**Hand-over after the visit: air nipper for coil winders**

The customer makes coils, runs its own winding machines and repairs them itself. It wants a pneumatic nipper at each spindle to snip the enamelled copper wire when a coil is finished. Plan on 2,000 a year.

**Cutting**
- Wire from 0.02 to 0.5 mm. The thickest takes 50 to 100 N; they ask for 150 N at the middle of the edges at the lowest air pressure.
- The tips open at least 2.5 mm, and the wire is cut within 0.2 mm of the cutter's flat underside.
- Up to 120 cuts a minute.
- If the air fails, the nipper opens by itself.

**Fit**
- The bracket has a 13 mm hole, which the front of the tool goes through from behind. Two M3 screws on a 19 mm circle, at 45° to the plane in which the edges move, stand 9 to 10.5 mm out of its rear face.
- The tips reach at least 30 mm beyond that face. The front 10 mm enters a gap 4 mm high beside the bobbin.
- Spindles are close together: at most 28 mm across and 100 mm long, hose connections included. At most 150 g, as the bracket moves.

**Air**
- Filtered, 4.9 to 5.9 bar, switched and vented by the winder's valve. One 4 x 2.5 mm tube serves a row, each nipper passing air to the next. Their stores keep M5 fittings, so the port is M5.

**Surroundings and upkeep**
- Dry hall, enamel dust, wire ends. Fitters knock the tools: allow 100 N on the front end or the air connection, and 50 N on a hose end.
- Their tool room wants to regrind the edges and replace them with hand tools. Greasing must not need dismantling.

**Price**
- About €150 each. They compare that with the cost of spares, so worn edges mustn't mean a new tool.

---

**What the wire and the winder ask**

Three cases size the tool. At 4.9 bar the edges need 150 N. At 5.9 bar, well greased, the parts see their highest load. A knock puts 100 N on the front end. The 0.02 mm wire sets the accuracy: edges that nearly meet won't cut it.

**Getting 150 N out of a slim barrel**

1. *Single-acting cylinder with a spring return.* A double-acting one keeps the spring's share of the thrust, but needs a second tube and stays shut when the air fails.

2. *20 mm bore in a 25 mm barrel.* The thrust is 314 mm² x 0.49 MPa = 154 N, and 185 N at 5.9 bar. The return spring takes 32 N with the jaws shut and the seal an estimated 10 N, which leaves 112 N. A 16 mm bore gives 98 N, leaves 56 N and so halves the cut.

3. *Two jaws side by side, each rocking on its own pin.* Jaws that cross on one pin must be halved there, to about 1.7 mm each in this height, which halves their guidance. Their tails must also be squeezed together, by a hollow cone around them in a nose that passes a 13 mm hole. Rocking jaws need their tails spread, and a solid wedge between them does that.

4. *Wedge of 20° a side on the piston rod.* It lifts each tail 1.9 mm in a 5.2 mm stroke. At 12° the stroke would be 8.9 mm, and the wedge would lock above a friction of 0.21; at 20° the limit is 0.36. At a friction of 0.1 each tail gets 112 / (2 x (sin 20° + 0.1 cos 20°)) = 128 N. On a 17.2 mm arm that is 2.2 N m, or 200 N at mid-edge, 11 mm from the pin. Pin friction and the jaw spring leave about 195 N.

5. *Piston, rod and wedge in one piece of 42CrMo4.* Two flats, 3.3 mm apart, run in the jaws' 3.5 mm slot and keep the wedge from turning. Rod and wedge are hardened: at 5.9 bar, a friction of 0.05 and no seal drag each tail presses with 197 N, about 520 MPa on its 8 mm radius.

**Edges that meet on 0.02 mm wire**

6. *Carbide only at the edge.* Solid carbide jaws would hold an edge as well, but cost too much as spares and suit a blow badly. Each jaw is O1 tool steel with a brazed carbide tip, 8 mm long. The highest steady torque, 197 N x 17.6 mm = 3.5 N m, gives about 250 MPa across the eye. Stalled on a hard wire at mid-edge, it gives about 280 MPa beside the pocket of the spring between the jaws (3.5 N m x 8.1 / 11).

7. *One steep bevel, with the edge at the underside.* The edge has a land of 0.08 mm. The jaws can sit up to 0.05 mm apart in height, so neither edge climbs the other.

8. *Stop lands behind the edges.* A steel land, 1.5 mm long, shares the closing blow. Edge and land are ground in one pass, 0.02 mm past the middle. The eye has 0.05 mm of play, and the load takes up half of it. With the jaws parallel each plane then stands 0.005 mm short of the middle, and the edges meet before the lands do.

9. *A close slot.* It is 3.5 ±0.012 mm before plating and the jaw 3.455 ±0.004 mm, which leaves 0.02 to 0.05 mm.

10. *Two springs.* The large one returns the piston with 20 to 32 N. A small one between the jaws, ahead of the pins, opens them and holds the tails on the wedge.

**A housing that the bracket can grip**

11. *Barrel and nose in one piece of 42CrMo4, bought heat-treated.* A screwed-in nose would put a thread between the bore and the pin holes. Aluminium would save some 45 g that the limit doesn't ask for, and its cheeks would wear under the jaws. A 100 N knock on one cheek alone gives about 115 MPa where the slot ends.

12. *A separate collar as the mounting face.* The slot runs to 4 mm from the barrel and would cut 2 mm deep into the face of a 6 mm flange turned on the body. The bracket's screws pass the 6 mm collar and get 3 to 4.5 mm of thread in the barrel.

13. *Screwed rear cap with a 12 mm hexagon.* It opens the cylinder for a new seal.

14. *Bought M5 branch tee, of half-hard brass with 2.5 mm barb necks.* One barb takes the air in, the other passes it on. On 2 mm necks, 50 N on a hose end (50 N x 6.3 mm) would put about 490 MPa, and brass bends. The 2.5 mm necks see 315 N mm / 1.42 mm³ = 222 MPa. There are no cables.

**Making 2,000 a year from bar**

The price rules out dies: a cast body would still need its bore, slot and pin holes machined.

- Body: turned from both ends, slotted, reamed, tapped, nickel plated.
- Collar: turned from stainless 303, drilled in a jig, polished.
- Cap: turned from C45, hexagon milled, nickel plated.
- Piston: turned, flats and wedge milled, rod and wedge induction-hardened and ground.
- Jaws: milled, hardened, tipped, then ground with their tips. Eye and tail are clamped in cooled copper while the tip is brazed, to keep their hardness.
- Springs and pin ring: spring wire, coiled or bent.
- Bought: carbide tips, 2 x 8 mm dowels, spring pins, O-rings, tee with washer.

**Putting it together, and changing jaws**

1. Drive the two spring pins into the barrel's face.
2. From the rear, fit the return spring, then the greased piston with its flats along the slot.
3. Hold the piston down with a 4 mm rod through the port and screw the cap home with low-strength locker.
4. Try the pair of jaws shut in its own body. Lap it if light shows.
5. Slide in the right jaw and press its dowel onto the step in the lower cheek. Add the small spring, then the left jaw and its dowel.
6. Snap the wire ring over the dowels' ends and press the collar onto its pins.
7. Screw in the tee and set its direction before the locker cures.

To change jaws, draw off the collar, open the ring and drive the dowels out from below with a 1.5 mm punch. Grease goes in through the slot.

**Check against the brief**

- 150 N at mid-edge, 4.9 bar: met, about 195 N when greased. At a friction of 0.24 it falls to an estimated 140 N, so the greasing interval must be proved before release.
- 0.5 mm wire: met; even at the tips there are about 145 N for the 100 N it takes at most.
- 0.02 mm wire: to be tested. With every size at its worst the tips could stand an estimated 0.036 mm apart, hence the lapping. A lapped pair stays with its body, and spare pairs need the same trial.
- Opening 2.5 mm: met, 2.97 mm.
- Cut within 0.2 mm of the underside: met, 0.13 mm at worst (land plus height play).
- 120 cuts a minute: to be tested. At 80 mm/s a stroke takes 0.07 s of the 0.5 s, but the 1.3 mm barb bores may slow the far end of a row.
- Opens without air: met when greased, as the wedge frees itself below a friction of 0.36. Dry and stalled on hard wire, the wedge needs an estimated 25 N to back out and the spring gives 31 N; to be tested.
- Bracket, tube and M5 port: met at the drawn sizes. The open jaws are 11.7 mm wide and the nose 12.95 mm, but its general ±0.2 mm could jam it, so it needs a closer tolerance.
- Reach 30 mm: met, 34.7 mm with the jaws shut.
- 4 mm gap, 10 mm deep: met, jaws 3.46 mm thick and 12.7 mm clear of the nose.
- 100 mm long, 28 mm across, 150 g: met, 86.8 mm, 25 mm, 135 g.
- 100 N knock: met on the nose, 115 MPa where heat-treated 42CrMo4 yields above 650 MPa, and on the block's far end, 140 MPa in the tee's stud (100 N x 8.6 mm). Straight on the jaws' points or across them: to be tested, as carbide chips.
- 50 N on a hose end: met in bending, 222 MPa in the barb's neck, where half-hard brass typically yields near 300 MPa. This tee may cost more than one with 2 mm necks, and its shallower barbs must still be shown to hold the tube.
- Regrinding: met, within limits. The piston has 2.5 mm of spare stroke, roughly 0.5 mm at mid-edge, but that would take 0.7 mm off a point 0.62 mm wide. Expect about half. Regrind the bevel too: 0.1 mm off the face alone raises the land to 0.22 mm.
- Replacing edges with hand tools: not shown. The punch frees the dowels, but nothing on the collar helps to draw it off; it needs a pry slot.
- Greasing without dismantling: met for wedge, tails and pins. Bore and seal lie behind the rod's guide; whether enough grease passes the rod's flats is to be tested.
- Enamel dust and wire ends: not shown. The slot is open; a run in dust must show whether it needs a cover.
- €150: not costed; tool and spare jaws need quotes. Bar stock without dies, carbide only at the edges and bought small parts serve it.

Two more weak spots: the edges touch at every stroke, which wears them, and the return spring's fatigue margin is only an estimated 1.2. Before release the buyer must state the life wanted, and edges and spring must be run to it.

design.py (build123d, millimetres) builds the pieces and their assembly, and ends with product, the parts list, where each made piece names the folder of its shop programs. Its other words: bodies: what moves as one, the first standing still; joins: how the copies of a body hold; joints: a tree, each at 0 in the pose drawn; flexible: thin and springy; stops: copies that meet at the end of a range; followers: pushed along until they touch; springs: their two ends; order: each copy with the way it comes from, and how far; show: about six seconds of the product at work; stands: false if it is held, hung or bolted down; mounted: what a wall, door or bench holds; part_of: the larger machine; in_place: wound, tied or threaded where it sits; yearly: how many are made in a year; spec: the ratings, loads, sizes and flows of such a product; drives: what moves each axis; tools: tool points with their payload; tolerances: datums, sizes and fits that matter, by piece.

FILE: design.py
"""CS-5 air nipper for coil winders: a single-acting piston drives a wedge between the tails of two rocking jaws.

X runs along the barrel, with the tips toward -X and x = 0 at the barrel's front face.
"""
import math

from build123d import *


# Body: barrel and slotted nose in one piece
BARREL_D, BARREL_L = 25, 28
NOSE_D, NOSE_L, NOSE_CHAMFER = 13, 28, 0.4
SLOT_W = 3.5
SLOT_END = -4  # under the collar
PIVOT_SETBACK, PIVOT_Y = 2.3, 3
PIVOT_X = PIVOT_SETBACK - NOSE_L
PIN_D, PIN_L, PIN_LEAD, PIN_LEAD_ANGLE = 2, 8, 0.35, 15  # hardened dowel ISO 8734 m6, a light press in the plated H7 holes; short enough to let the ring seat
PIN_ENTRY_D, PIN_ENTRY_Z = 2.2, 4.3  # leads the pin into the upper cheek
PUNCH_D = 1.6  # the pin seats on the step to this hole, and is driven out through it
RING_WIRE, RING_GROOVE_W, RING_GROOVE_D = 0.6, 0.8, 11.6
RING_ARC = 348  # the gap lies underneath
BORE_D, BORE_FLOOR = 20, 10.5  # the jaws close 2.5 before the piston reaches this floor, the reserve for regrinding
POCKET_D, POCKET_FLOOR = 14.6, 1.8  # seat of the return spring
GUIDE_D, GUIDE_DRILL, REAM_SHORT = 7, 6.8, 0.5  # reamed guide of the piston rod
GUIDE_END = SLOT_END - 0.1
CAP_THREAD, CAP_PITCH, CAP_THREAD_L = 22, 0.75, 3  # M22 x 0.75; its few turns carry the air at under 30 MPa
MOUTH_D, MOUTH_L = 22.2, 1.6  # the cap's seal bears here
RELIEF_L, LEAD_IN_L, LEAD_IN_D = 1.2, 0.6, 20.7  # thread relief, and the piston seal's lead-in
EDGE, SEAM, THREAD_CHAMFER = 0.3, 0.2, 0.5  # chamfers
RUNNING = 0.05  # taken off the shaft
SLOT_BAND, SPACING_BAND = 0.012, 0.015  # plus or minus, on the slot's width and on the pins' spacing

# Collar: the mounting face. On PCD 19, two spring pins clock and keep it, and the bracket's two M3 screws pass it into the barrel
COLLAR_L, COLLAR_CHAMFER = 6, 0.5
MOUNT_PCD, MOUNT_HOLE_D, MOUNT_ANGLE, HOLE_CHAMFER = 19, 3.4, 45, 0.2
DOWEL_ANGLE = MOUNT_ANGLE + 90
MOUNT_THREAD, MOUNT_PITCH, TAPPED_L, DRILLED_L = 3, 0.5, 5, 6  # in the barrel
DOWEL_D, DOWEL_L, DOWEL_WALL, DOWEL_SLIT, DOWEL_DEPTH = 2.5, 10, 0.5, 0.3, 5  # spring pin ISO 8752, bottomed in the barrel
SPOT_D, SPOT_ANGLE, DRILL_POINT = 3.3, 118, 140  # mouths and ends of the barrel's four holes

# Rear cap
RIM_L, HEX_AF, HEX_L, HEX_CORNER_D, NECK_D, NECK_L = 1.5, 12, 3.2, 13.6, 7.6, 4.6
SPIGOT_L = MOUTH_L + CAP_THREAD_L
CAP_GROOVE_D, CAP_SEAL_BORE, CAP_SEAL_CORD = 20.6, 20.5, 1  # O-ring 20.5 x 1
RECESS_D, RECESS_L = 16, 1  # lets the air reach the piston at rest
PORT_THREAD, PORT_PITCH, PORT_L, PORT_DRILL, PORT_MOUTH = 5, 0.8, 8.5, 4.2, 5.2  # air port M5 x 0.8
CAP_L = RIM_L + HEX_L + NECK_L
CAP_TURN = 6  # where the thread leaves the hexagon

# Piston, its rod flattened to a wedge that runs in the slot
PISTON_L, PISTON_LAND, ROD_FILLET = 5.2, 1.2, 0.8
SEAL_BORE, SEAL_CORD, SEAL_GROOVE_D, SEAL_GROOVE_W, SEAL_GROOVE_R = 17, 1.5, 17.35, 2, 0.5  # O-ring 17 x 1.5, a thin cord for little drag
WEDGE_ANGLE, WEDGE_TIP_W, WEDGE_LEAD_D = 20, 0.8, 2.7  # a side: it backs out by itself up to a friction of 0.36
WEDGE_T, FLATS_END, FLATS_R = 3.3, -6, 1  # the flats keep it from turning, and the spring's room breathes along them
PISTON_X = BARREL_L - SPIGOT_L - PISTON_L

# Jaws, drawn closed, each about its own pin
JAW_PLAY, JAW_BACK = 0.045, 2.4  # 0.02 to 0.05 of play is left in the plated slot
EYE_D, EYE_MOUTH = PIN_D + RUNNING, 2.6  # reamed for the bought pin, with a lead-in
TIPS_FIRST = 0.005  # the closing plane stands this far back, so that the edges meet before the stop lands
EDGE_Y = TIPS_FIRST - PIVOT_Y - (EYE_D - PIN_D) / 2  # edge and stop land lie in this plane, which allows for the eye's play that the load takes up
STOP_L, STOP_R = 1.5, 3  # the stop lands behind the heels meet with the edges and share the blow
JAW_GAP = 0.15  # the shanks stay this far off the middle
JAW_T = SLOT_W - JAW_PLAY
GROUND_BAND = 0.004  # plus or minus, on the thickness and on the closing plane
JAW_REACH, EDGE_L, TIP_W, TIP_T = 15, 8, 0.6, 1
TIP_BACK, TIP_CORNER, HEEL_RELIEF = 2.2, 1.2, 0.4  # the carbide lies in a rebate; the wheel's corner runs out in the relief
ROOT_L, ROOT_BLEND, BLADE_T, HOLLOW_R = 5, 2, 2.5, 2.5
BEVEL = 35  # from the upright
EDGE_LAND = 0.08  # higher than the play lets the edges part, so that neither climbs the other
JAW_OPEN = 5.7  # 3 mm between the tips
CAM_X, CAM_Y, CAM_R = 16.6, 6.9, 8  # centre and radius of the curve that rides on the wedge
TAIL_L, TAIL_CORNER, TAIL_LEAD = 21, 0.6, 0.4
SEAT_X, SEAT_D, SEAT_L, SEAT_MOUTH = -2.9, 1.8, 3, 2.1  # pocket of the jaw spring

# Springs: outside diameter, wire, active coils, free length
RETURN_D, RETURN_WIRE, RETURN_COILS, RETURN_FREE = 14, 1.2, 4.5, 25.5
OPENER_D, OPENER_WIRE, OPENER_COILS, OPENER_FREE = 1.6, 0.3, 13, 7.7

# Bought tee for 4 x 2.5 tube, with its gasket
BLOCK_W, BLOCK_L, BLOCK_CORNER_D, BLOCK_CHAMFER = 7.5, 7, 10.3, 0.5  # square, its corners turned off
WASHER_D, WASHER_T = 7.5, 2
WASHER_GAP = 1.6  # squeezes it 10 to 30% as the tee is set up to a quarter turn either way
STUD_NECK_D, STUD_L, AIRWAY_D = 4, 6.5, 1.5
BARB_L, BARB_D, BARB_NECK_D, BARB_BORE = 6.3, 2.8, 2.5, 1.3  # a thinner neck bends when a hose end is knocked
BARB_STEP, BARB_WAIST_D, BARB_TIP_D = 1.7, 2.5, 2.2
TEE_TURN = -18  # where the thread leaves the barbs
TEE_X = BARREL_L + CAP_L + WASHER_GAP + BLOCK_L / 2

AIR_BAR, AIR_BAR_MOST = 4.9, 5.9


def sin(angle):
    return math.sin(math.radians(angle))


def cos(angle):
    return math.cos(math.radians(angle))


def tan(angle):
    return math.tan(math.radians(angle))


def on_jaw(x, y, opened):
    """Where a point of the right jaw lies in the body when the jaw is opened so far."""
    return PIVOT_X + x * cos(opened) + y * sin(opened), PIVOT_Y - x * sin(opened) + y * cos(opened)


def wedge_apex(opened):
    """Where the wedge's flanks would meet when they touch the tails."""
    x, y = on_jaw(CAM_X, CAM_Y, opened)
    return x - (y * cos(WEDGE_ANGLE) - CAM_R) / sin(WEDGE_ANGLE)


STROKE = wedge_apex(JAW_OPEN) - wedge_apex(0)
ROD_D = GUIDE_D - RUNNING
WEDGE_APEX_X = wedge_apex(JAW_OPEN) - PISTON_X
WEDGE_TIP_X = WEDGE_APEX_X + WEDGE_TIP_W / 2 / tan(WEDGE_ANGLE)
WEDGE_BASE_X = WEDGE_APEX_X + ROD_D / 2 / tan(WEDGE_ANGLE)
PIN_SEAT_Z = -PIN_L / 2
RETURN_L = PISTON_X - POCKET_FLOOR
JAW_INNER = JAW_GAP - PIVOT_Y
HEEL_X = EDGE_L - JAW_REACH
RELIEF_X = HEEL_X + STOP_L + math.sqrt(STOP_R**2 - (STOP_R - JAW_INNER + EDGE_Y) ** 2)
OPENER_X = on_jaw(SEAT_X, JAW_INNER + SEAT_L / 2, JAW_OPEN)[0]
OPENER_HALF = on_jaw(SEAT_X + (OPENER_D - SEAT_L * tan(JAW_OPEN)) / 2, JAW_INNER + SEAT_L, JAW_OPEN)[1]

# The tail's flank runs from beside the pin, tangent into its curve
FLANK = math.degrees(math.atan2(CAM_Y - JAW_INNER, CAM_X) - math.asin(CAM_R / math.hypot(CAM_X, CAM_Y - JAW_INNER)))
CAM_START = (CAM_X + CAM_R * sin(FLANK), CAM_Y - CAM_R * cos(FLANK))
CAM_END = (TAIL_L, CAM_Y - math.sqrt(CAM_R**2 - (TAIL_L - CAM_X) ** 2))

# A barb's outside as (distance from the block, diameter): neck, two crests, tip
BARB_PROFILE = [(0, BARB_NECK_D), (BARB_L - 2 * BARB_STEP, BARB_NECK_D), (BARB_L - 2 * BARB_STEP, BARB_D), (BARB_L - 2 * BARB_STEP + EDGE, BARB_D),
                (BARB_L - BARB_STEP, BARB_WAIST_D), (BARB_L - BARB_STEP, BARB_D), (BARB_L - BARB_STEP / 2, BARB_D), (BARB_L, BARB_TIP_D)]

MOUNT_PLACES, DOWEL_PLACES = ([(side * MOUNT_PCD / 2 * cos(angle), side * MOUNT_PCD / 2 * sin(angle)) for side in (1, -1)] for angle in (MOUNT_ANGLE, DOWEL_ANGLE))  # y, z
PIN_PLACES = [(PIVOT_X, PIVOT_Y), (PIVOT_X, -PIVOT_Y)]
FROM_FACE, TO_FACE = (Align.CENTER, Align.CENTER, Align.MIN), (Align.CENTER, Align.CENTER, Align.MAX)


def half_section(*corners):
    """Half the section of a turned piece, from its corners as (x, diameter)."""
    with BuildSketch(mode=Mode.PRIVATE) as section:
        with BuildLine():
            Polyline(*[(x, d / 2) for x, d in corners], close=True)
        make_face()
    return section.sketch


def rim(piece, x, d):
    """The round edge of that diameter at x."""
    return piece.edges().filter_by(GeomType.CIRCLE).filter_by(lambda e: abs(e.arc_center.X - x) < 1e-3 and abs(2 * e.radius - d) < 1e-3)


def drill_shape(d, length, point):
    """A drill that stands on z = 0 with its full diameter, its point below."""
    with BuildPart(mode=Mode.PRIVATE) as drill:
        Cylinder(d / 2, length, align=FROM_FACE)
        Cone(0, d / 2, d / 2 / tan(point / 2), align=TO_FACE)
    return drill.part


def bevel_wedge():
    """What the wheel takes off to make the edge, seen along it."""
    z = EDGE_LAND - JAW_T / 2
    with BuildSketch(Plane.YZ.offset(HEEL_X), mode=Mode.PRIVATE) as wedge:
        with BuildLine():
            Polyline((EDGE_Y, z), (EDGE_Y + SLOT_W * tan(BEVEL), z + SLOT_W), (EDGE_Y, z + SLOT_W), close=True)
        make_face()
    return wedge.sketch


def jaw_outline(face_y=EDGE_Y):
    """The right jaw seen from above, about its pin, with its closing face at that y."""
    with BuildSketch(mode=Mode.PRIVATE) as outline:
        with BuildLine():
            Polyline(CAM_END, (TAIL_L, JAW_BACK), (-ROOT_L, JAW_BACK), (-JAW_REACH, TIP_W - PIVOT_Y), (-JAW_REACH, face_y),
                     ((face_y - JAW_INNER) / tan(FLANK), face_y), CAM_START)
            RadiusArc(CAM_START, CAM_END, -CAM_R)
        make_face()
        fillet(outline.vertices().group_by(Axis.Y)[-1].sort_by(Axis.X)[0], ROOT_BLEND)
        fillet(outline.vertices().group_by(Axis.X)[-1], TAIL_CORNER)
    return outline.sketch


def tip_rebate():
    """The right tip's seat in the underside of its jaw."""
    with BuildSketch(Plane.XY.offset(-JAW_T / 2), mode=Mode.PRIVATE) as rebate:
        with Locations((HEEL_X, EDGE_Y + TIP_BACK)):
            RectangleRounded(JAW_REACH, NOSE_D, TIP_CORNER, align=Align.MAX)
    return rebate.sketch


def make_body():
    thread_x = BARREL_L - MOUTH_L
    relief_x = thread_x - CAP_THREAD_L
    lead_x = relief_x - RELIEF_L
    with BuildPart() as body:
        # The nose centres the collar
        revolve(half_section((-NOSE_L, 0), (-NOSE_L, NOSE_D - RUNNING), (0, NOSE_D - RUNNING), (0, BARREL_D), (BARREL_L, BARREL_D), (BARREL_L, 0)), Axis.X)
        # Rod guide, spring pocket, cylinder bore, relief, thread and mouth
        revolve(half_section((GUIDE_END - REAM_SHORT, 0), (GUIDE_END - REAM_SHORT, GUIDE_DRILL), (GUIDE_END, GUIDE_DRILL), (GUIDE_END, GUIDE_D),
                             (POCKET_FLOOR, GUIDE_D), (POCKET_FLOOR, POCKET_D), (BORE_FLOOR, POCKET_D), (BORE_FLOOR, BORE_D),
                             (lead_x - LEAD_IN_L, BORE_D), (lead_x, LEAD_IN_D), (lead_x, MOUTH_D), (relief_x, MOUTH_D), (relief_x, CAP_THREAD),
                             (thread_x, CAP_THREAD), (thread_x, MOUTH_D), (BARREL_L, MOUTH_D), (BARREL_L, 0)), Axis.X, mode=Mode.SUBTRACT)
        chamfer(rim(body, -NOSE_L, NOSE_D - RUNNING), NOSE_CHAMFER)
        chamfer(rim(body, 0, BARREL_D) + rim(body, BARREL_L, BARREL_D), SEAM)
        chamfer(rim(body, BARREL_L, MOUTH_D) + rim(body, POCKET_FLOOR, GUIDE_D) + rim(body, BORE_FLOOR, POCKET_D), EDGE)
        with BuildSketch(Plane.YZ.offset(PIVOT_X)):
            Circle(NOSE_D)
            Circle(RING_GROOVE_D / 2, mode=Mode.SUBTRACT)
        extrude(amount=RING_GROOVE_W / 2, both=True, mode=Mode.SUBTRACT)
        with BuildSketch(Plane.YZ.offset(SLOT_END)):
            Rectangle(BARREL_D, SLOT_W)
        extrude(amount=-NOSE_L, mode=Mode.SUBTRACT)
        # The jaws' lead-in to the slot
        with BuildSketch(Plane.XZ), Locations((-NOSE_L, 0)):
            RegularPolygon(SLOT_W / 2 + EDGE, 4)
        extrude(amount=NOSE_D, both=True, mode=Mode.SUBTRACT)
        # Pin holes: entry, reamed seat and the hole for a punch
        with Locations(*PIN_PLACES):
            Cylinder(PUNCH_D / 2, NOSE_D, mode=Mode.SUBTRACT)
            with Locations((0, 0, PIN_SEAT_Z)):
                Cylinder(PIN_D / 2, NOSE_D, align=FROM_FACE, mode=Mode.SUBTRACT)
            with Locations((0, 0, PIN_ENTRY_Z)):
                add(drill_shape(PIN_ENTRY_D, NOSE_D, SPOT_ANGLE), mode=Mode.SUBTRACT)
        # Mounting threads and the holes of the collar's pins
        for places, d, depth in ((MOUNT_PLACES, MOUNT_THREAD - MOUNT_PITCH, DRILLED_L), (DOWEL_PLACES, DOWEL_D, DOWEL_DEPTH)):
            with Locations(*[Pos(0, y, z) * Rot(0, -90, 0) for y, z in places]):
                add(drill_shape(SPOT_D, 1, SPOT_ANGLE), mode=Mode.SUBTRACT)
                with Locations((0, 0, -depth)):
                    add(drill_shape(d, depth, DRILL_POINT), mode=Mode.SUBTRACT)
        with Locations(Plane.YZ), Locations(*MOUNT_PLACES):
            Cylinder(MOUNT_THREAD / 2, TAPPED_L, align=FROM_FACE, mode=Mode.SUBTRACT)
    return body.part


def make_collar():
    with BuildPart() as collar:
        with BuildSketch(Plane.YZ):
            Circle(BARREL_D / 2)
            Circle(NOSE_D / 2, mode=Mode.SUBTRACT)
        extrude(amount=-COLLAR_L)
        chamfer(rim(collar, -COLLAR_L, BARREL_D) + rim(collar, -COLLAR_L, NOSE_D), EDGE)
        chamfer(rim(collar, 0, BARREL_D), SEAM)
        chamfer(rim(collar, 0, NOSE_D), COLLAR_CHAMFER)
        with Locations(Plane.ZY.offset(COLLAR_L)), PolarLocations(MOUNT_PCD / 2, 2, MOUNT_ANGLE):
            CounterSinkHole(MOUNT_HOLE_D / 2, MOUNT_HOLE_D / 2 + HOLE_CHAMFER, counter_sink_angle=90)
        with Locations(Plane.ZY.offset(COLLAR_L), Plane.YZ), PolarLocations(MOUNT_PCD / 2, 2, DOWEL_ANGLE):
            CounterSinkHole(DOWEL_D / 2, DOWEL_D / 2 + HOLE_CHAMFER, counter_sink_angle=90)
    return collar.part


def make_rear_cap():
    with BuildPart() as cap:
        revolve(half_section((-SPIGOT_L, RECESS_D), (-SPIGOT_L, CAP_THREAD), (-MOUTH_L, CAP_THREAD), (-MOUTH_L, CAP_GROOVE_D), (0, CAP_GROOVE_D),
                             (0, BARREL_D), (RIM_L, BARREL_D), (RIM_L, HEX_CORNER_D), (RIM_L + HEX_L, HEX_CORNER_D), (RIM_L + HEX_L, NECK_D),
                             (CAP_L, NECK_D), (CAP_L, PORT_THREAD), (CAP_L - PORT_L, PORT_THREAD), (CAP_L - PORT_L, PORT_DRILL),
                             (RECESS_L - SPIGOT_L, PORT_DRILL), (RECESS_L - SPIGOT_L, RECESS_D)), Axis.X)
        chamfer(rim(cap, -SPIGOT_L, CAP_THREAD), THREAD_CHAMFER)
        chamfer(rim(cap, 0, BARREL_D) + rim(cap, RIM_L, BARREL_D) + rim(cap, CAP_L, NECK_D), SEAM)
        chamfer(rim(cap, RIM_L + HEX_L, HEX_CORNER_D), EDGE)
        chamfer(rim(cap, CAP_L, PORT_THREAD), (PORT_MOUTH - PORT_THREAD) / 2)
        with BuildSketch(Plane.YZ.offset(RIM_L)):
            Circle(HEX_CORNER_D)
            RegularPolygon(HEX_AF / 2, 6, major_radius=False, mode=Mode.SUBTRACT)
        extrude(amount=HEX_L, mode=Mode.SUBTRACT)
    return cap.part


def make_piston():
    d, groove_end = BORE_D - RUNNING, PISTON_LAND + SEAL_GROOVE_W
    with BuildPart() as piston:
        revolve(half_section((WEDGE_TIP_X, 0), (WEDGE_TIP_X, ROD_D), (0, ROD_D), (0, d), (PISTON_LAND, d),
                             (PISTON_LAND, SEAL_GROOVE_D), (groove_end, SEAL_GROOVE_D), (groove_end, d), (PISTON_L, d), (PISTON_L, 0)), Axis.X)
        chamfer(rim(piston, 0, d) + rim(piston, PISTON_L, d), EDGE)
        chamfer(rim(piston, WEDGE_TIP_X, ROD_D), (ROD_D - WEDGE_LEAD_D) / 2)
        fillet(rim(piston, 0, ROD_D), ROD_FILLET)
        fillet(rim(piston, PISTON_LAND, SEAL_GROOVE_D) + rim(piston, groove_end, SEAL_GROOVE_D), SEAL_GROOVE_R)
        # Two flats, then the wedge's flanks
        with BuildSketch(Plane.XZ):
            with Locations((FLATS_END, WEDGE_T / 2)):
                RectangleRounded(BARREL_L, ROD_D, FLATS_R, align=(Align.MAX, Align.MIN))
            mirror(about=Plane.XZ)
        extrude(amount=ROD_D, both=True, mode=Mode.SUBTRACT)
        with BuildSketch():
            Polygon((WEDGE_APEX_X, 0), (WEDGE_BASE_X + 1, ROD_D / 2 + tan(WEDGE_ANGLE)), (WEDGE_APEX_X, ROD_D), align=None)
            mirror(about=Plane.XZ)
        extrude(amount=ROD_D, both=True, mode=Mode.SUBTRACT)
    return piston.part


def make_right_jaw():
    top = BLADE_T - JAW_T / 2
    with BuildPart() as jaw:
        extrude(jaw_outline(), amount=JAW_T / 2, both=True)
        # The shank is set back behind the stop land
        with BuildSketch(), Locations((RELIEF_X - STOP_R, JAW_INNER)):
            SlotOverall(JAW_REACH, 2 * STOP_R, align=(Align.MIN, Align.MAX))
        extrude(amount=JAW_T, both=True, mode=Mode.SUBTRACT)
        # Hollow step down to the blade
        with BuildSketch(Plane.XZ), Locations((HEEL_X, top + HOLLOW_R)):
            Circle(HOLLOW_R)
            Rectangle(JAW_REACH, 2 * HOLLOW_R, align=(Align.MAX, Align.CENTER))
        extrude(amount=NOSE_D, both=True, mode=Mode.SUBTRACT)
        extrude(tip_rebate(), amount=TIP_T, mode=Mode.SUBTRACT)
        extrude(bevel_wedge(), amount=-JAW_REACH, mode=Mode.SUBTRACT)
        with Locations((0, 0, JAW_T / 2)):
            CounterSinkHole(EYE_D / 2, EYE_MOUTH / 2, counter_sink_angle=90)
        # The tail's lead-in to the slot
        with BuildSketch(Plane.XZ), Locations((TAIL_L, JAW_T / 2), (TAIL_L, -JAW_T / 2)):
            RegularPolygon(TAIL_LEAD, 4)
        extrude(amount=NOSE_D, both=True, mode=Mode.SUBTRACT)
        with Locations(Plane.XZ.offset(-JAW_INNER)), Locations((SEAT_X, 0)):
            Hole(SEAT_D / 2, SEAT_L)
            Cone(0, SEAT_MOUTH / 2, SEAT_MOUTH / 2, align=TO_FACE, mode=Mode.SUBTRACT)
    return jaw.part


def make_left_jaw():
    with BuildPart() as jaw:
        add(make_right_jaw())
        mirror(about=Plane.XZ, mode=Mode.REPLACE)
    return jaw.part


def make_right_tip():
    """A bought carbide blank as it is ground with its jaw, about the jaw's pin."""
    with BuildPart() as tip:
        extrude(tip_rebate(), amount=TIP_T)
        extrude(jaw_outline(), amount=JAW_T, both=True, mode=Mode.INTERSECT)
        chamfer(tip.edges().filter_by(Axis.Z).group_by(Axis.X)[-1].sort_by(Axis.Y)[0], HEEL_RELIEF)
        extrude(bevel_wedge(), amount=-JAW_REACH, mode=Mode.SUBTRACT)
    return tip.part


def make_left_tip():
    with BuildPart() as tip:
        add(make_right_tip())
        mirror(about=Plane.XZ, mode=Mode.REPLACE)
    return tip.part


def make_tee_block():
    """The bought fitting: block, stud and both barbs."""
    neck_x = -BLOCK_L / 2 - WASHER_GAP
    with BuildPart() as block:
        with BuildSketch(Plane.YZ):
            Circle(BLOCK_CORNER_D / 2)
        extrude(amount=BLOCK_L / 2, both=True)
        chamfer(block.edges().filter_by(GeomType.CIRCLE), BLOCK_CHAMFER)
        Box(BLOCK_L, BLOCK_W, BLOCK_W, mode=Mode.INTERSECT)
        revolve(half_section((-BLOCK_L / 2, 0), (-BLOCK_L / 2, STUD_NECK_D), (neck_x, STUD_NECK_D), (neck_x, PORT_THREAD),
                             (neck_x - STUD_L, PORT_THREAD), (neck_x - STUD_L, 0)), Axis.X)
        chamfer(rim(block, neck_x - STUD_L, PORT_THREAD), THREAD_CHAMFER)
        with Locations(Plane.YZ.offset(neck_x - STUD_L)):
            Cylinder(AIRWAY_D / 2, STUD_L - neck_x, align=FROM_FACE, mode=Mode.SUBTRACT)
        barb = half_section((0, 0), *BARB_PROFILE, (BARB_L, 0))
        for turn in (-90, 90):
            revolve(Rot(0, turn, 0) * Pos(BLOCK_W / 2) * barb, Axis.Z)
        Hole(BARB_BORE / 2)
    return block.part


def tube(outer, inner, length):
    with BuildPart() as piece:
        with BuildSketch():
            Circle(outer / 2)
            Circle(inner / 2, mode=Mode.SUBTRACT)
        extrude(amount=length)
    return piece.part


def make_return_spring():
    return tube(RETURN_D, RETURN_D - 2 * RETURN_WIRE, RETURN_L)


def make_jaw_spring():
    return tube(OPENER_D, OPENER_D - 2 * OPENER_WIRE, 2 * OPENER_HALF)


def make_port_washer():
    return tube(WASHER_D, STUD_NECK_D, WASHER_T)


def make_pin_ring():
    """Lies captive in its groove, across both ends of both pins."""
    with BuildPart() as ring:
        with BuildSketch(Plane.XZ), Locations(((RING_GROOVE_D + RING_WIRE) / 2, 0)):
            Circle(RING_WIRE / 2)
        revolve(axis=Axis.Z, revolution_arc=RING_ARC)
    return ring.part


def make_pivot_pin():
    with BuildPart() as pin:
        Cylinder(PIN_D / 2, PIN_L, align=FROM_FACE)
        chamfer(pin.edges().filter_by(GeomType.CIRCLE), PIN_LEAD, angle=PIN_LEAD_ANGLE, reference=pin.faces().filter_by(GeomType.CYLINDER)[0])
    return pin.part


def make_collar_pin():
    with BuildPart() as pin:
        add(tube(DOWEL_D, DOWEL_D - 2 * DOWEL_WALL, DOWEL_L))
        chamfer(pin.edges().filter_by(GeomType.CIRCLE).group_by(SortBy.RADIUS)[-1], HOLE_CHAMFER)
        Box(DOWEL_D, DOWEL_SLIT, DOWEL_L, align=(Align.MIN, Align.CENTER, Align.MIN), mode=Mode.SUBTRACT)
    return pin.part


def o_ring(bore, cord):
    with BuildPart() as ring:
        Torus((bore + cord) / 2, cord / 2)
    return ring.part


def make_piston_seal():
    return o_ring(SEAL_BORE, SEAL_CORD)


def make_cap_seal():
    return o_ring(CAP_SEAL_BORE, CAP_SEAL_CORD)


AXIS_Z = BARREL_D / 2

if __name__ == "__main__":
    axis, z_to_x = Pos(0, 0, AXIS_Z), Rot(0, 90, 0)
    right = axis * Pos(PIVOT_X, PIVOT_Y) * Rot(0, 0, -JAW_OPEN)
    left = axis * Pos(PIVOT_X, -PIVOT_Y) * Rot(0, 0, JAW_OPEN)
    tee = axis * Pos(TEE_X) * Rot(TEE_TURN, 0, 0)
    dowel, pin = make_collar_pin(), make_pivot_pin()
    assembly = Compound(children=[
        axis * make_body(),  # Body-1
        axis * make_collar(),  # Collar-1
        *[axis * Pos(DOWEL_DEPTH - DOWEL_L, y, z) * z_to_x * dowel for y, z in DOWEL_PLACES],  # Collar pin
        axis * Pos(POCKET_FLOOR) * z_to_x * make_return_spring(),  # Return spring-1
        axis * Pos(PISTON_X) * make_piston(),  # Piston-1
        axis * Pos(PISTON_X + PISTON_LAND + SEAL_GROOVE_W / 2) * z_to_x * make_piston_seal(),  # Piston seal-1
        axis * Pos(BARREL_L) * Rot(CAP_TURN, 0, 0) * make_rear_cap(),  # Rear cap-1
        axis * Pos(BARREL_L - MOUTH_L / 2) * z_to_x * make_cap_seal(),  # Cap seal-1
        right * make_right_jaw(),  # Right jaw-1
        right * make_right_tip(),  # Right tip-1
        left * make_left_jaw(),  # Left jaw-1
        left * make_left_tip(),  # Left tip-1
        axis * Pos(OPENER_X, OPENER_HALF) * Rot(90, 0, 0) * make_jaw_spring(),  # Jaw spring-1
        *[axis * Pos(x, y, -PIN_L / 2) * pin for x, y in PIN_PLACES],  # Pivot pin
        axis * Pos(PIVOT_X) * z_to_x * Rot(0, 0, 180 - RING_ARC / 2) * make_pin_ring(),  # Pin ring-1
        tee * make_tee_block(),  # Tee block-1
        tee * Pos(-(BLOCK_L + WASHER_GAP + WASHER_T) / 2) * z_to_x * make_port_washer(),  # Port washer-1
    ])

POCKET_WAY = Vector(-sin(JAW_OPEN), -cos(JAW_OPEN), 0)
BARB_WAY = Vector(0, -sin(TEE_TURN), cos(TEE_TURN))
BARB_MOUTHS = [Vector(TEE_X, 0, AXIS_Z) + BARB_WAY * side * (BLOCK_W / 2 + BARB_L - 1) for side in (1, -1)]
THRUST_PER_BAR = math.pi / 4 * BORE_D**2 / 10
EDGE_FORCE, EDGE_ARM = 150, JAW_REACH - EDGE_L / 2  # at mid-blade; 0.5 mm copper wire takes 50 to 100 N
JAW_TORQUE = 4.5  # N m: 3.5 at the highest pressure and the least friction, and the closing blow
KNOCK, PUSH = 100, 50  # N: a knock on nose or tee, a finger on a barb
NICKEL = "#a79c8b satin nickel"


def carbide(hand):
    return {"bought": f"tungsten carbide K20 brazing tip, {hand}, ground from a blank {EDGE_L} x 2.5 x 1.2", "material": "tungsten carbide", "finish": "steel", "grams": 0.2}


def jaw_tolerances(side):
    """From the underside and the eye, which is taken on a gauge pin with the jaw pushed outward: thickness and closing plane."""
    return {"general": "ISO 2768-mK", "datums": [[TAIL_L / 2, 0, -JAW_T / 2], [0, 0, 0]],
            "features": [{"at": [TAIL_L / 2, 0, JAW_T / 2], "place": GROUND_BAND}, {"at": [HEEL_X + STOP_L / 2, side * EDGE_Y, 0], "place": GROUND_BAND}]}


def thread(male, d, pitch, start, end):
    return {"male": male, "d": d, "pitch": pitch, "from": [start, 0, 0], "to": [end, 0, 0]}


# Supply: air at 4.9 to 5.9 bar from the winder's 3/2 valve, through 4 x 2.5 tube to one barb; the other barb feeds the
# next cutter. The valve vents the line at rest and on an emergency stop, and the springs open the jaws. No electrics.
# Lubrication: lithium grease with MoS2 on bore, seal, guide, wedge, tails, eyes and slot; renewed through the slot every million cuts.
product = {
    "name": "CS-5 air nipper",
    "yearly": 2000,
    "pieces": {
        "Body": {"folder": "body", "material": "alloy steel 42CrMo4", "finish": NICKEL,
                 "threads": [thread(False, CAP_THREAD, CAP_PITCH, BARREL_L - MOUTH_L, BARREL_L - SPIGOT_L)]},
        "Collar": {"folder": "collar", "material": "stainless steel 303", "finish": "polished stainless steel"},
        "Collar pin": {"bought": f"ISO 8752 spring pin {DOWEL_D} x {DOWEL_L}", "material": "spring steel", "finish": "blackened steel", "grams": 0.2},
        "Return spring": {"folder": "return_spring", "material": "spring steel", "finish": "blackened steel"},
        "Piston": {"folder": "piston", "material": "alloy steel 42CrMo4", "finish": "steel"},
        "Piston seal": {"bought": f"ORING {SEAL_BORE}x{SEAL_CORD}", "material": "rubber NBR"},
        "Rear cap": {"folder": "rear_cap", "material": "steel C45", "finish": NICKEL,
                     "threads": [thread(True, CAP_THREAD, CAP_PITCH, -SPIGOT_L, -MOUTH_L), thread(False, PORT_THREAD, PORT_PITCH, CAP_L, CAP_L - PORT_L)]},
        "Cap seal": {"bought": f"ORING {CAP_SEAL_BORE}x{CAP_SEAL_CORD}", "material": "rubber NBR"},
        "Right jaw": {"folder": "right_jaw", "material": "tool steel O1", "finish": "steel"},
        "Right tip": carbide("right-hand"),
        "Left jaw": {"folder": "left_jaw", "material": "tool steel O1", "finish": "steel"},
        "Left tip": carbide("left-hand"),
        "Jaw spring": {"folder": "jaw_spring", "material": "spring steel", "finish": "blackened steel"},
        "Pivot pin": {"bought": f"ISO 8734 hardened dowel pin {PIN_D} x {PIN_L}, m6", "material": "bearing steel 100Cr6", "finish": "steel", "grams": 0.2},
        "Pin ring": {"folder": "pin_ring", "material": "spring steel", "finish": "blackened steel", "flexible": True},
        "Tee block": {"bought": f"miniature branch tee fitting M5, two barbs for 4 x 2.5 tube with {BARB_NECK_D} necks, nickel-plated half-hard brass", "material": "brass C360", "finish": "#9d998f nickel", "grams": 4.7,
                      "threads": [thread(True, PORT_THREAD, PORT_PITCH, -BLOCK_L / 2 - WASHER_GAP - STUD_L, -BLOCK_L / 2 - WASHER_GAP)]},
        "Port washer": {"bought": f"NBR flat gasket {STUD_NECK_D} x {WASHER_D} x {WASHER_T}, sold with the tee", "material": "rubber NBR", "finish": "black rubber", "grams": 0.1},
    },
    "bodies": {
        "housing": ["Body-1"],
        "piston": ["Piston-1", "Piston seal-1"],
        "right jaw": ["Right jaw-1", "Right tip-1"],
        "left jaw": ["Left jaw-1", "Left tip-1"],
    },
    "joins": [
        # Silver-brazed by induction, the hardened eye and tail clamped in cooled copper
        ["Right tip-1", "Right jaw-1", "solder"],
        ["Left tip-1", "Left jaw-1", "solder"],
        *[[f"Pivot pin-{n}", "Body-1", "press"] for n in (1, 2)],
        *[[f"Collar pin-{n}", other, "press"] for n in (1, 2) for other in ("Body-1", "Collar-1")],
        ["Tee block-1", "Rear cap-1", "glue"],
        ["Rear cap-1", "Body-1", "glue"],
    ],
    "joints": [
        {"name": "piston", "type": "slide", "on": "housing", "moves": "piston", "at": [PISTON_X, 0, AXIS_Z], "axis": [-1, 0, 0], "range": [0, STROKE]},
        {"name": "right jaw", "type": "hinge", "on": "housing", "moves": "right jaw", "at": [PIVOT_X, PIVOT_Y, AXIS_Z], "axis": [0, 0, 1], "range": [0, JAW_OPEN]},
        {"name": "left jaw", "type": "hinge", "on": "housing", "moves": "left jaw", "at": [PIVOT_X, -PIVOT_Y, AXIS_Z], "axis": [0, 0, -1], "range": [0, JAW_OPEN]},
    ],
    "followers": [
        {"joint": "right jaw", "between": ["Right jaw-1", "Piston-1"], "toward": -1},
        {"joint": "left jaw", "between": ["Left jaw-1", "Piston-1"], "toward": -1},
    ],
    "stops": [
        {"joint": "piston", "at": 0, "between": ["Piston-1", "Rear cap-1"]},
        {"joint": "piston", "at": STROKE, "between": ["Piston-1", "Right jaw-1"]},  # the stop lands meet, and both tails then hold the wedge
    ],
    "springs": [
        {"copy": "Return spring-1", "from": ["housing", [POCKET_FLOOR, 0, AXIS_Z]], "to": ["piston", [PISTON_X, 0, AXIS_Z]]},
        {"copy": "Jaw spring-1", "from": ["right jaw", [OPENER_X, OPENER_HALF, AXIS_Z]], "to": ["left jaw", [OPENER_X, -OPENER_HALF, AXIS_Z]]},
    ],
    "drives": [
        {"joint": "piston", "by": ["Body-1", "Piston-1"], "rated": round(THRUST_PER_BAR * AIR_BAR), "peak": round(THRUST_PER_BAR * AIR_BAR_MOST), "speed": 80},
    ],
    "tools": [{"on": "Right tip-1", "at": [*on_jaw(-EDGE_ARM, EDGE_Y, JAW_OPEN), AXIS_Z - JAW_T / 2], "payload_kg": 0}],
    "order": [
        {"group": "right blade", "steps": [{"put": ["Right jaw-1"]}, {"put": ["Right tip-1"], "from": [0, 0, -1], "travel": 5}]},
        {"group": "left blade", "steps": [{"put": ["Left jaw-1"]}, {"put": ["Left tip-1"], "from": [0, 0, -1], "travel": 5}]},
        {"put": ["Body-1"]},
        {"put": ["Collar pin-1", "Collar pin-2"], "from": [-1, 0, 0], "travel": 12},
        {"put": ["Return spring-1"], "from": [1, 0, 0], "travel": 30},
        {"group": "piston", "steps": [{"put": ["Piston-1"]}, {"put": ["Piston seal-1"], "from": [1, 0, 0], "travel": 8}]},
        {"put": ["@piston"], "from": [1, 0, 0], "travel": 42},  # greased, the wedge's flats along the slot
        {"group": "cap", "steps": [{"put": ["Rear cap-1"]}, {"put": ["Cap seal-1"], "from": [-1, 0, 0], "travel": 8}]},
        {"put": ["@cap"], "from": [1, 0, 0], "travel": 10},
        # Each pair of jaws is tried shut in its own body, lapped if light shows between the edges, and kept with that body
        # One greased jaw at a time; each pin is pressed onto its seat with a feeler in the slot, which keeps the cheeks apart
        {"put": ["@right blade"], "from": [-1, 0, 0], "travel": 26},
        {"put": ["Pivot pin-1"], "from": [0, 0, 1], "travel": 14},
        {"put": ["Jaw spring-1"], "from": POCKET_WAY, "travel": 12},
        {"put": ["@left blade"], "path": [POCKET_WAY * (OPENER_FREE - SEAT_L), [-26, 0, 0]]},
        {"put": ["Pivot pin-2"], "from": [0, 0, 1], "travel": 14},
        {"put": ["Pin ring-1"], "in_place": "opened"},  # sprung over the end of the nose until it snaps into its groove
        {"put": ["Collar-1"], "from": [-1, 0, 0], "travel": 45},
        {"group": "tee", "steps": [{"put": ["Tee block-1"]}, {"put": ["Port washer-1"], "from": [-1, 0, 0], "travel": 9}]},
        {"put": ["@tee"], "from": [1, 0, 0], "travel": 10},
    ],
    "tolerances": {
        # The upper cheek from the lower one, and the left pin's hole from the right one
        "Body": {"general": "ISO 2768-mK",
                 "features": [{"at": [-NOSE_L / 2, 0, SLOT_W / 2], "place": SLOT_BAND},
                              *[{"at": [PIVOT_X, -PIVOT_Y, z], "d": PIN_D, "size": "H7", "position": 2 * SPACING_BAND} for z in (SLOT_W, -SLOT_W)]]},
        "Right jaw": jaw_tolerances(1),
        "Left jaw": jaw_tolerances(-1),
    },
    "show": [{"move": {"piston": STROKE}, "seconds": 2}, {"move": {"piston": 0}, "seconds": 2},
             *[{"move": {"piston": place}, "seconds": 0.25} for place in (STROKE, 0) * 4]],
    "stands": False,
    "mounted": ["Collar-1"],
    "part_of": "coil winding machine",
    "spec": {
        "size": [86.8, 25, 25],
        "grams": 135,
        "mates": [["Body-1", "M3"], ["Collar-1", f"PCD {MOUNT_PCD}"], ["Rear cap-1", "M5"]],
        "work": [{"drive": "piston", "by": "fluid", "out": "right jaw", "travel": JAW_OPEN, "newtons": EDGE_FORCE * EDGE_ARM, "rated": round(THRUST_PER_BAR * AIR_BAR)}],
        "loads": [{"in": "Body-1", "bar": AIR_BAR_MOST}, {"joint": "right jaw", "newton_metres": JAW_TORQUE}, {"joint": "left jaw", "newton_metres": JAW_TORQUE},
                  {"on": "Body-1", "newtons": KNOCK, "way": [0, 0, -1], "at": [PIVOT_X + PIVOT_SETBACK, 0, AXIS_Z + NOSE_D / 2]},
                  {"on": "Tee block-1", "newtons": KNOCK, "way": [0, 1, 0], "at": [TEE_X, -BLOCK_W / 2, AXIS_Z]},
                  {"on": "Tee block-1", "newtons": PUSH, "way": [1, 0, 0], "at": BARB_MOUTHS[0]}],
        "flows": [{"of": "air", "bar": AIR_BAR_MOST, "in": BARB_MOUTHS[0], "out": BARB_MOUTHS[1], "bore": BARB_BORE}],
    },
}
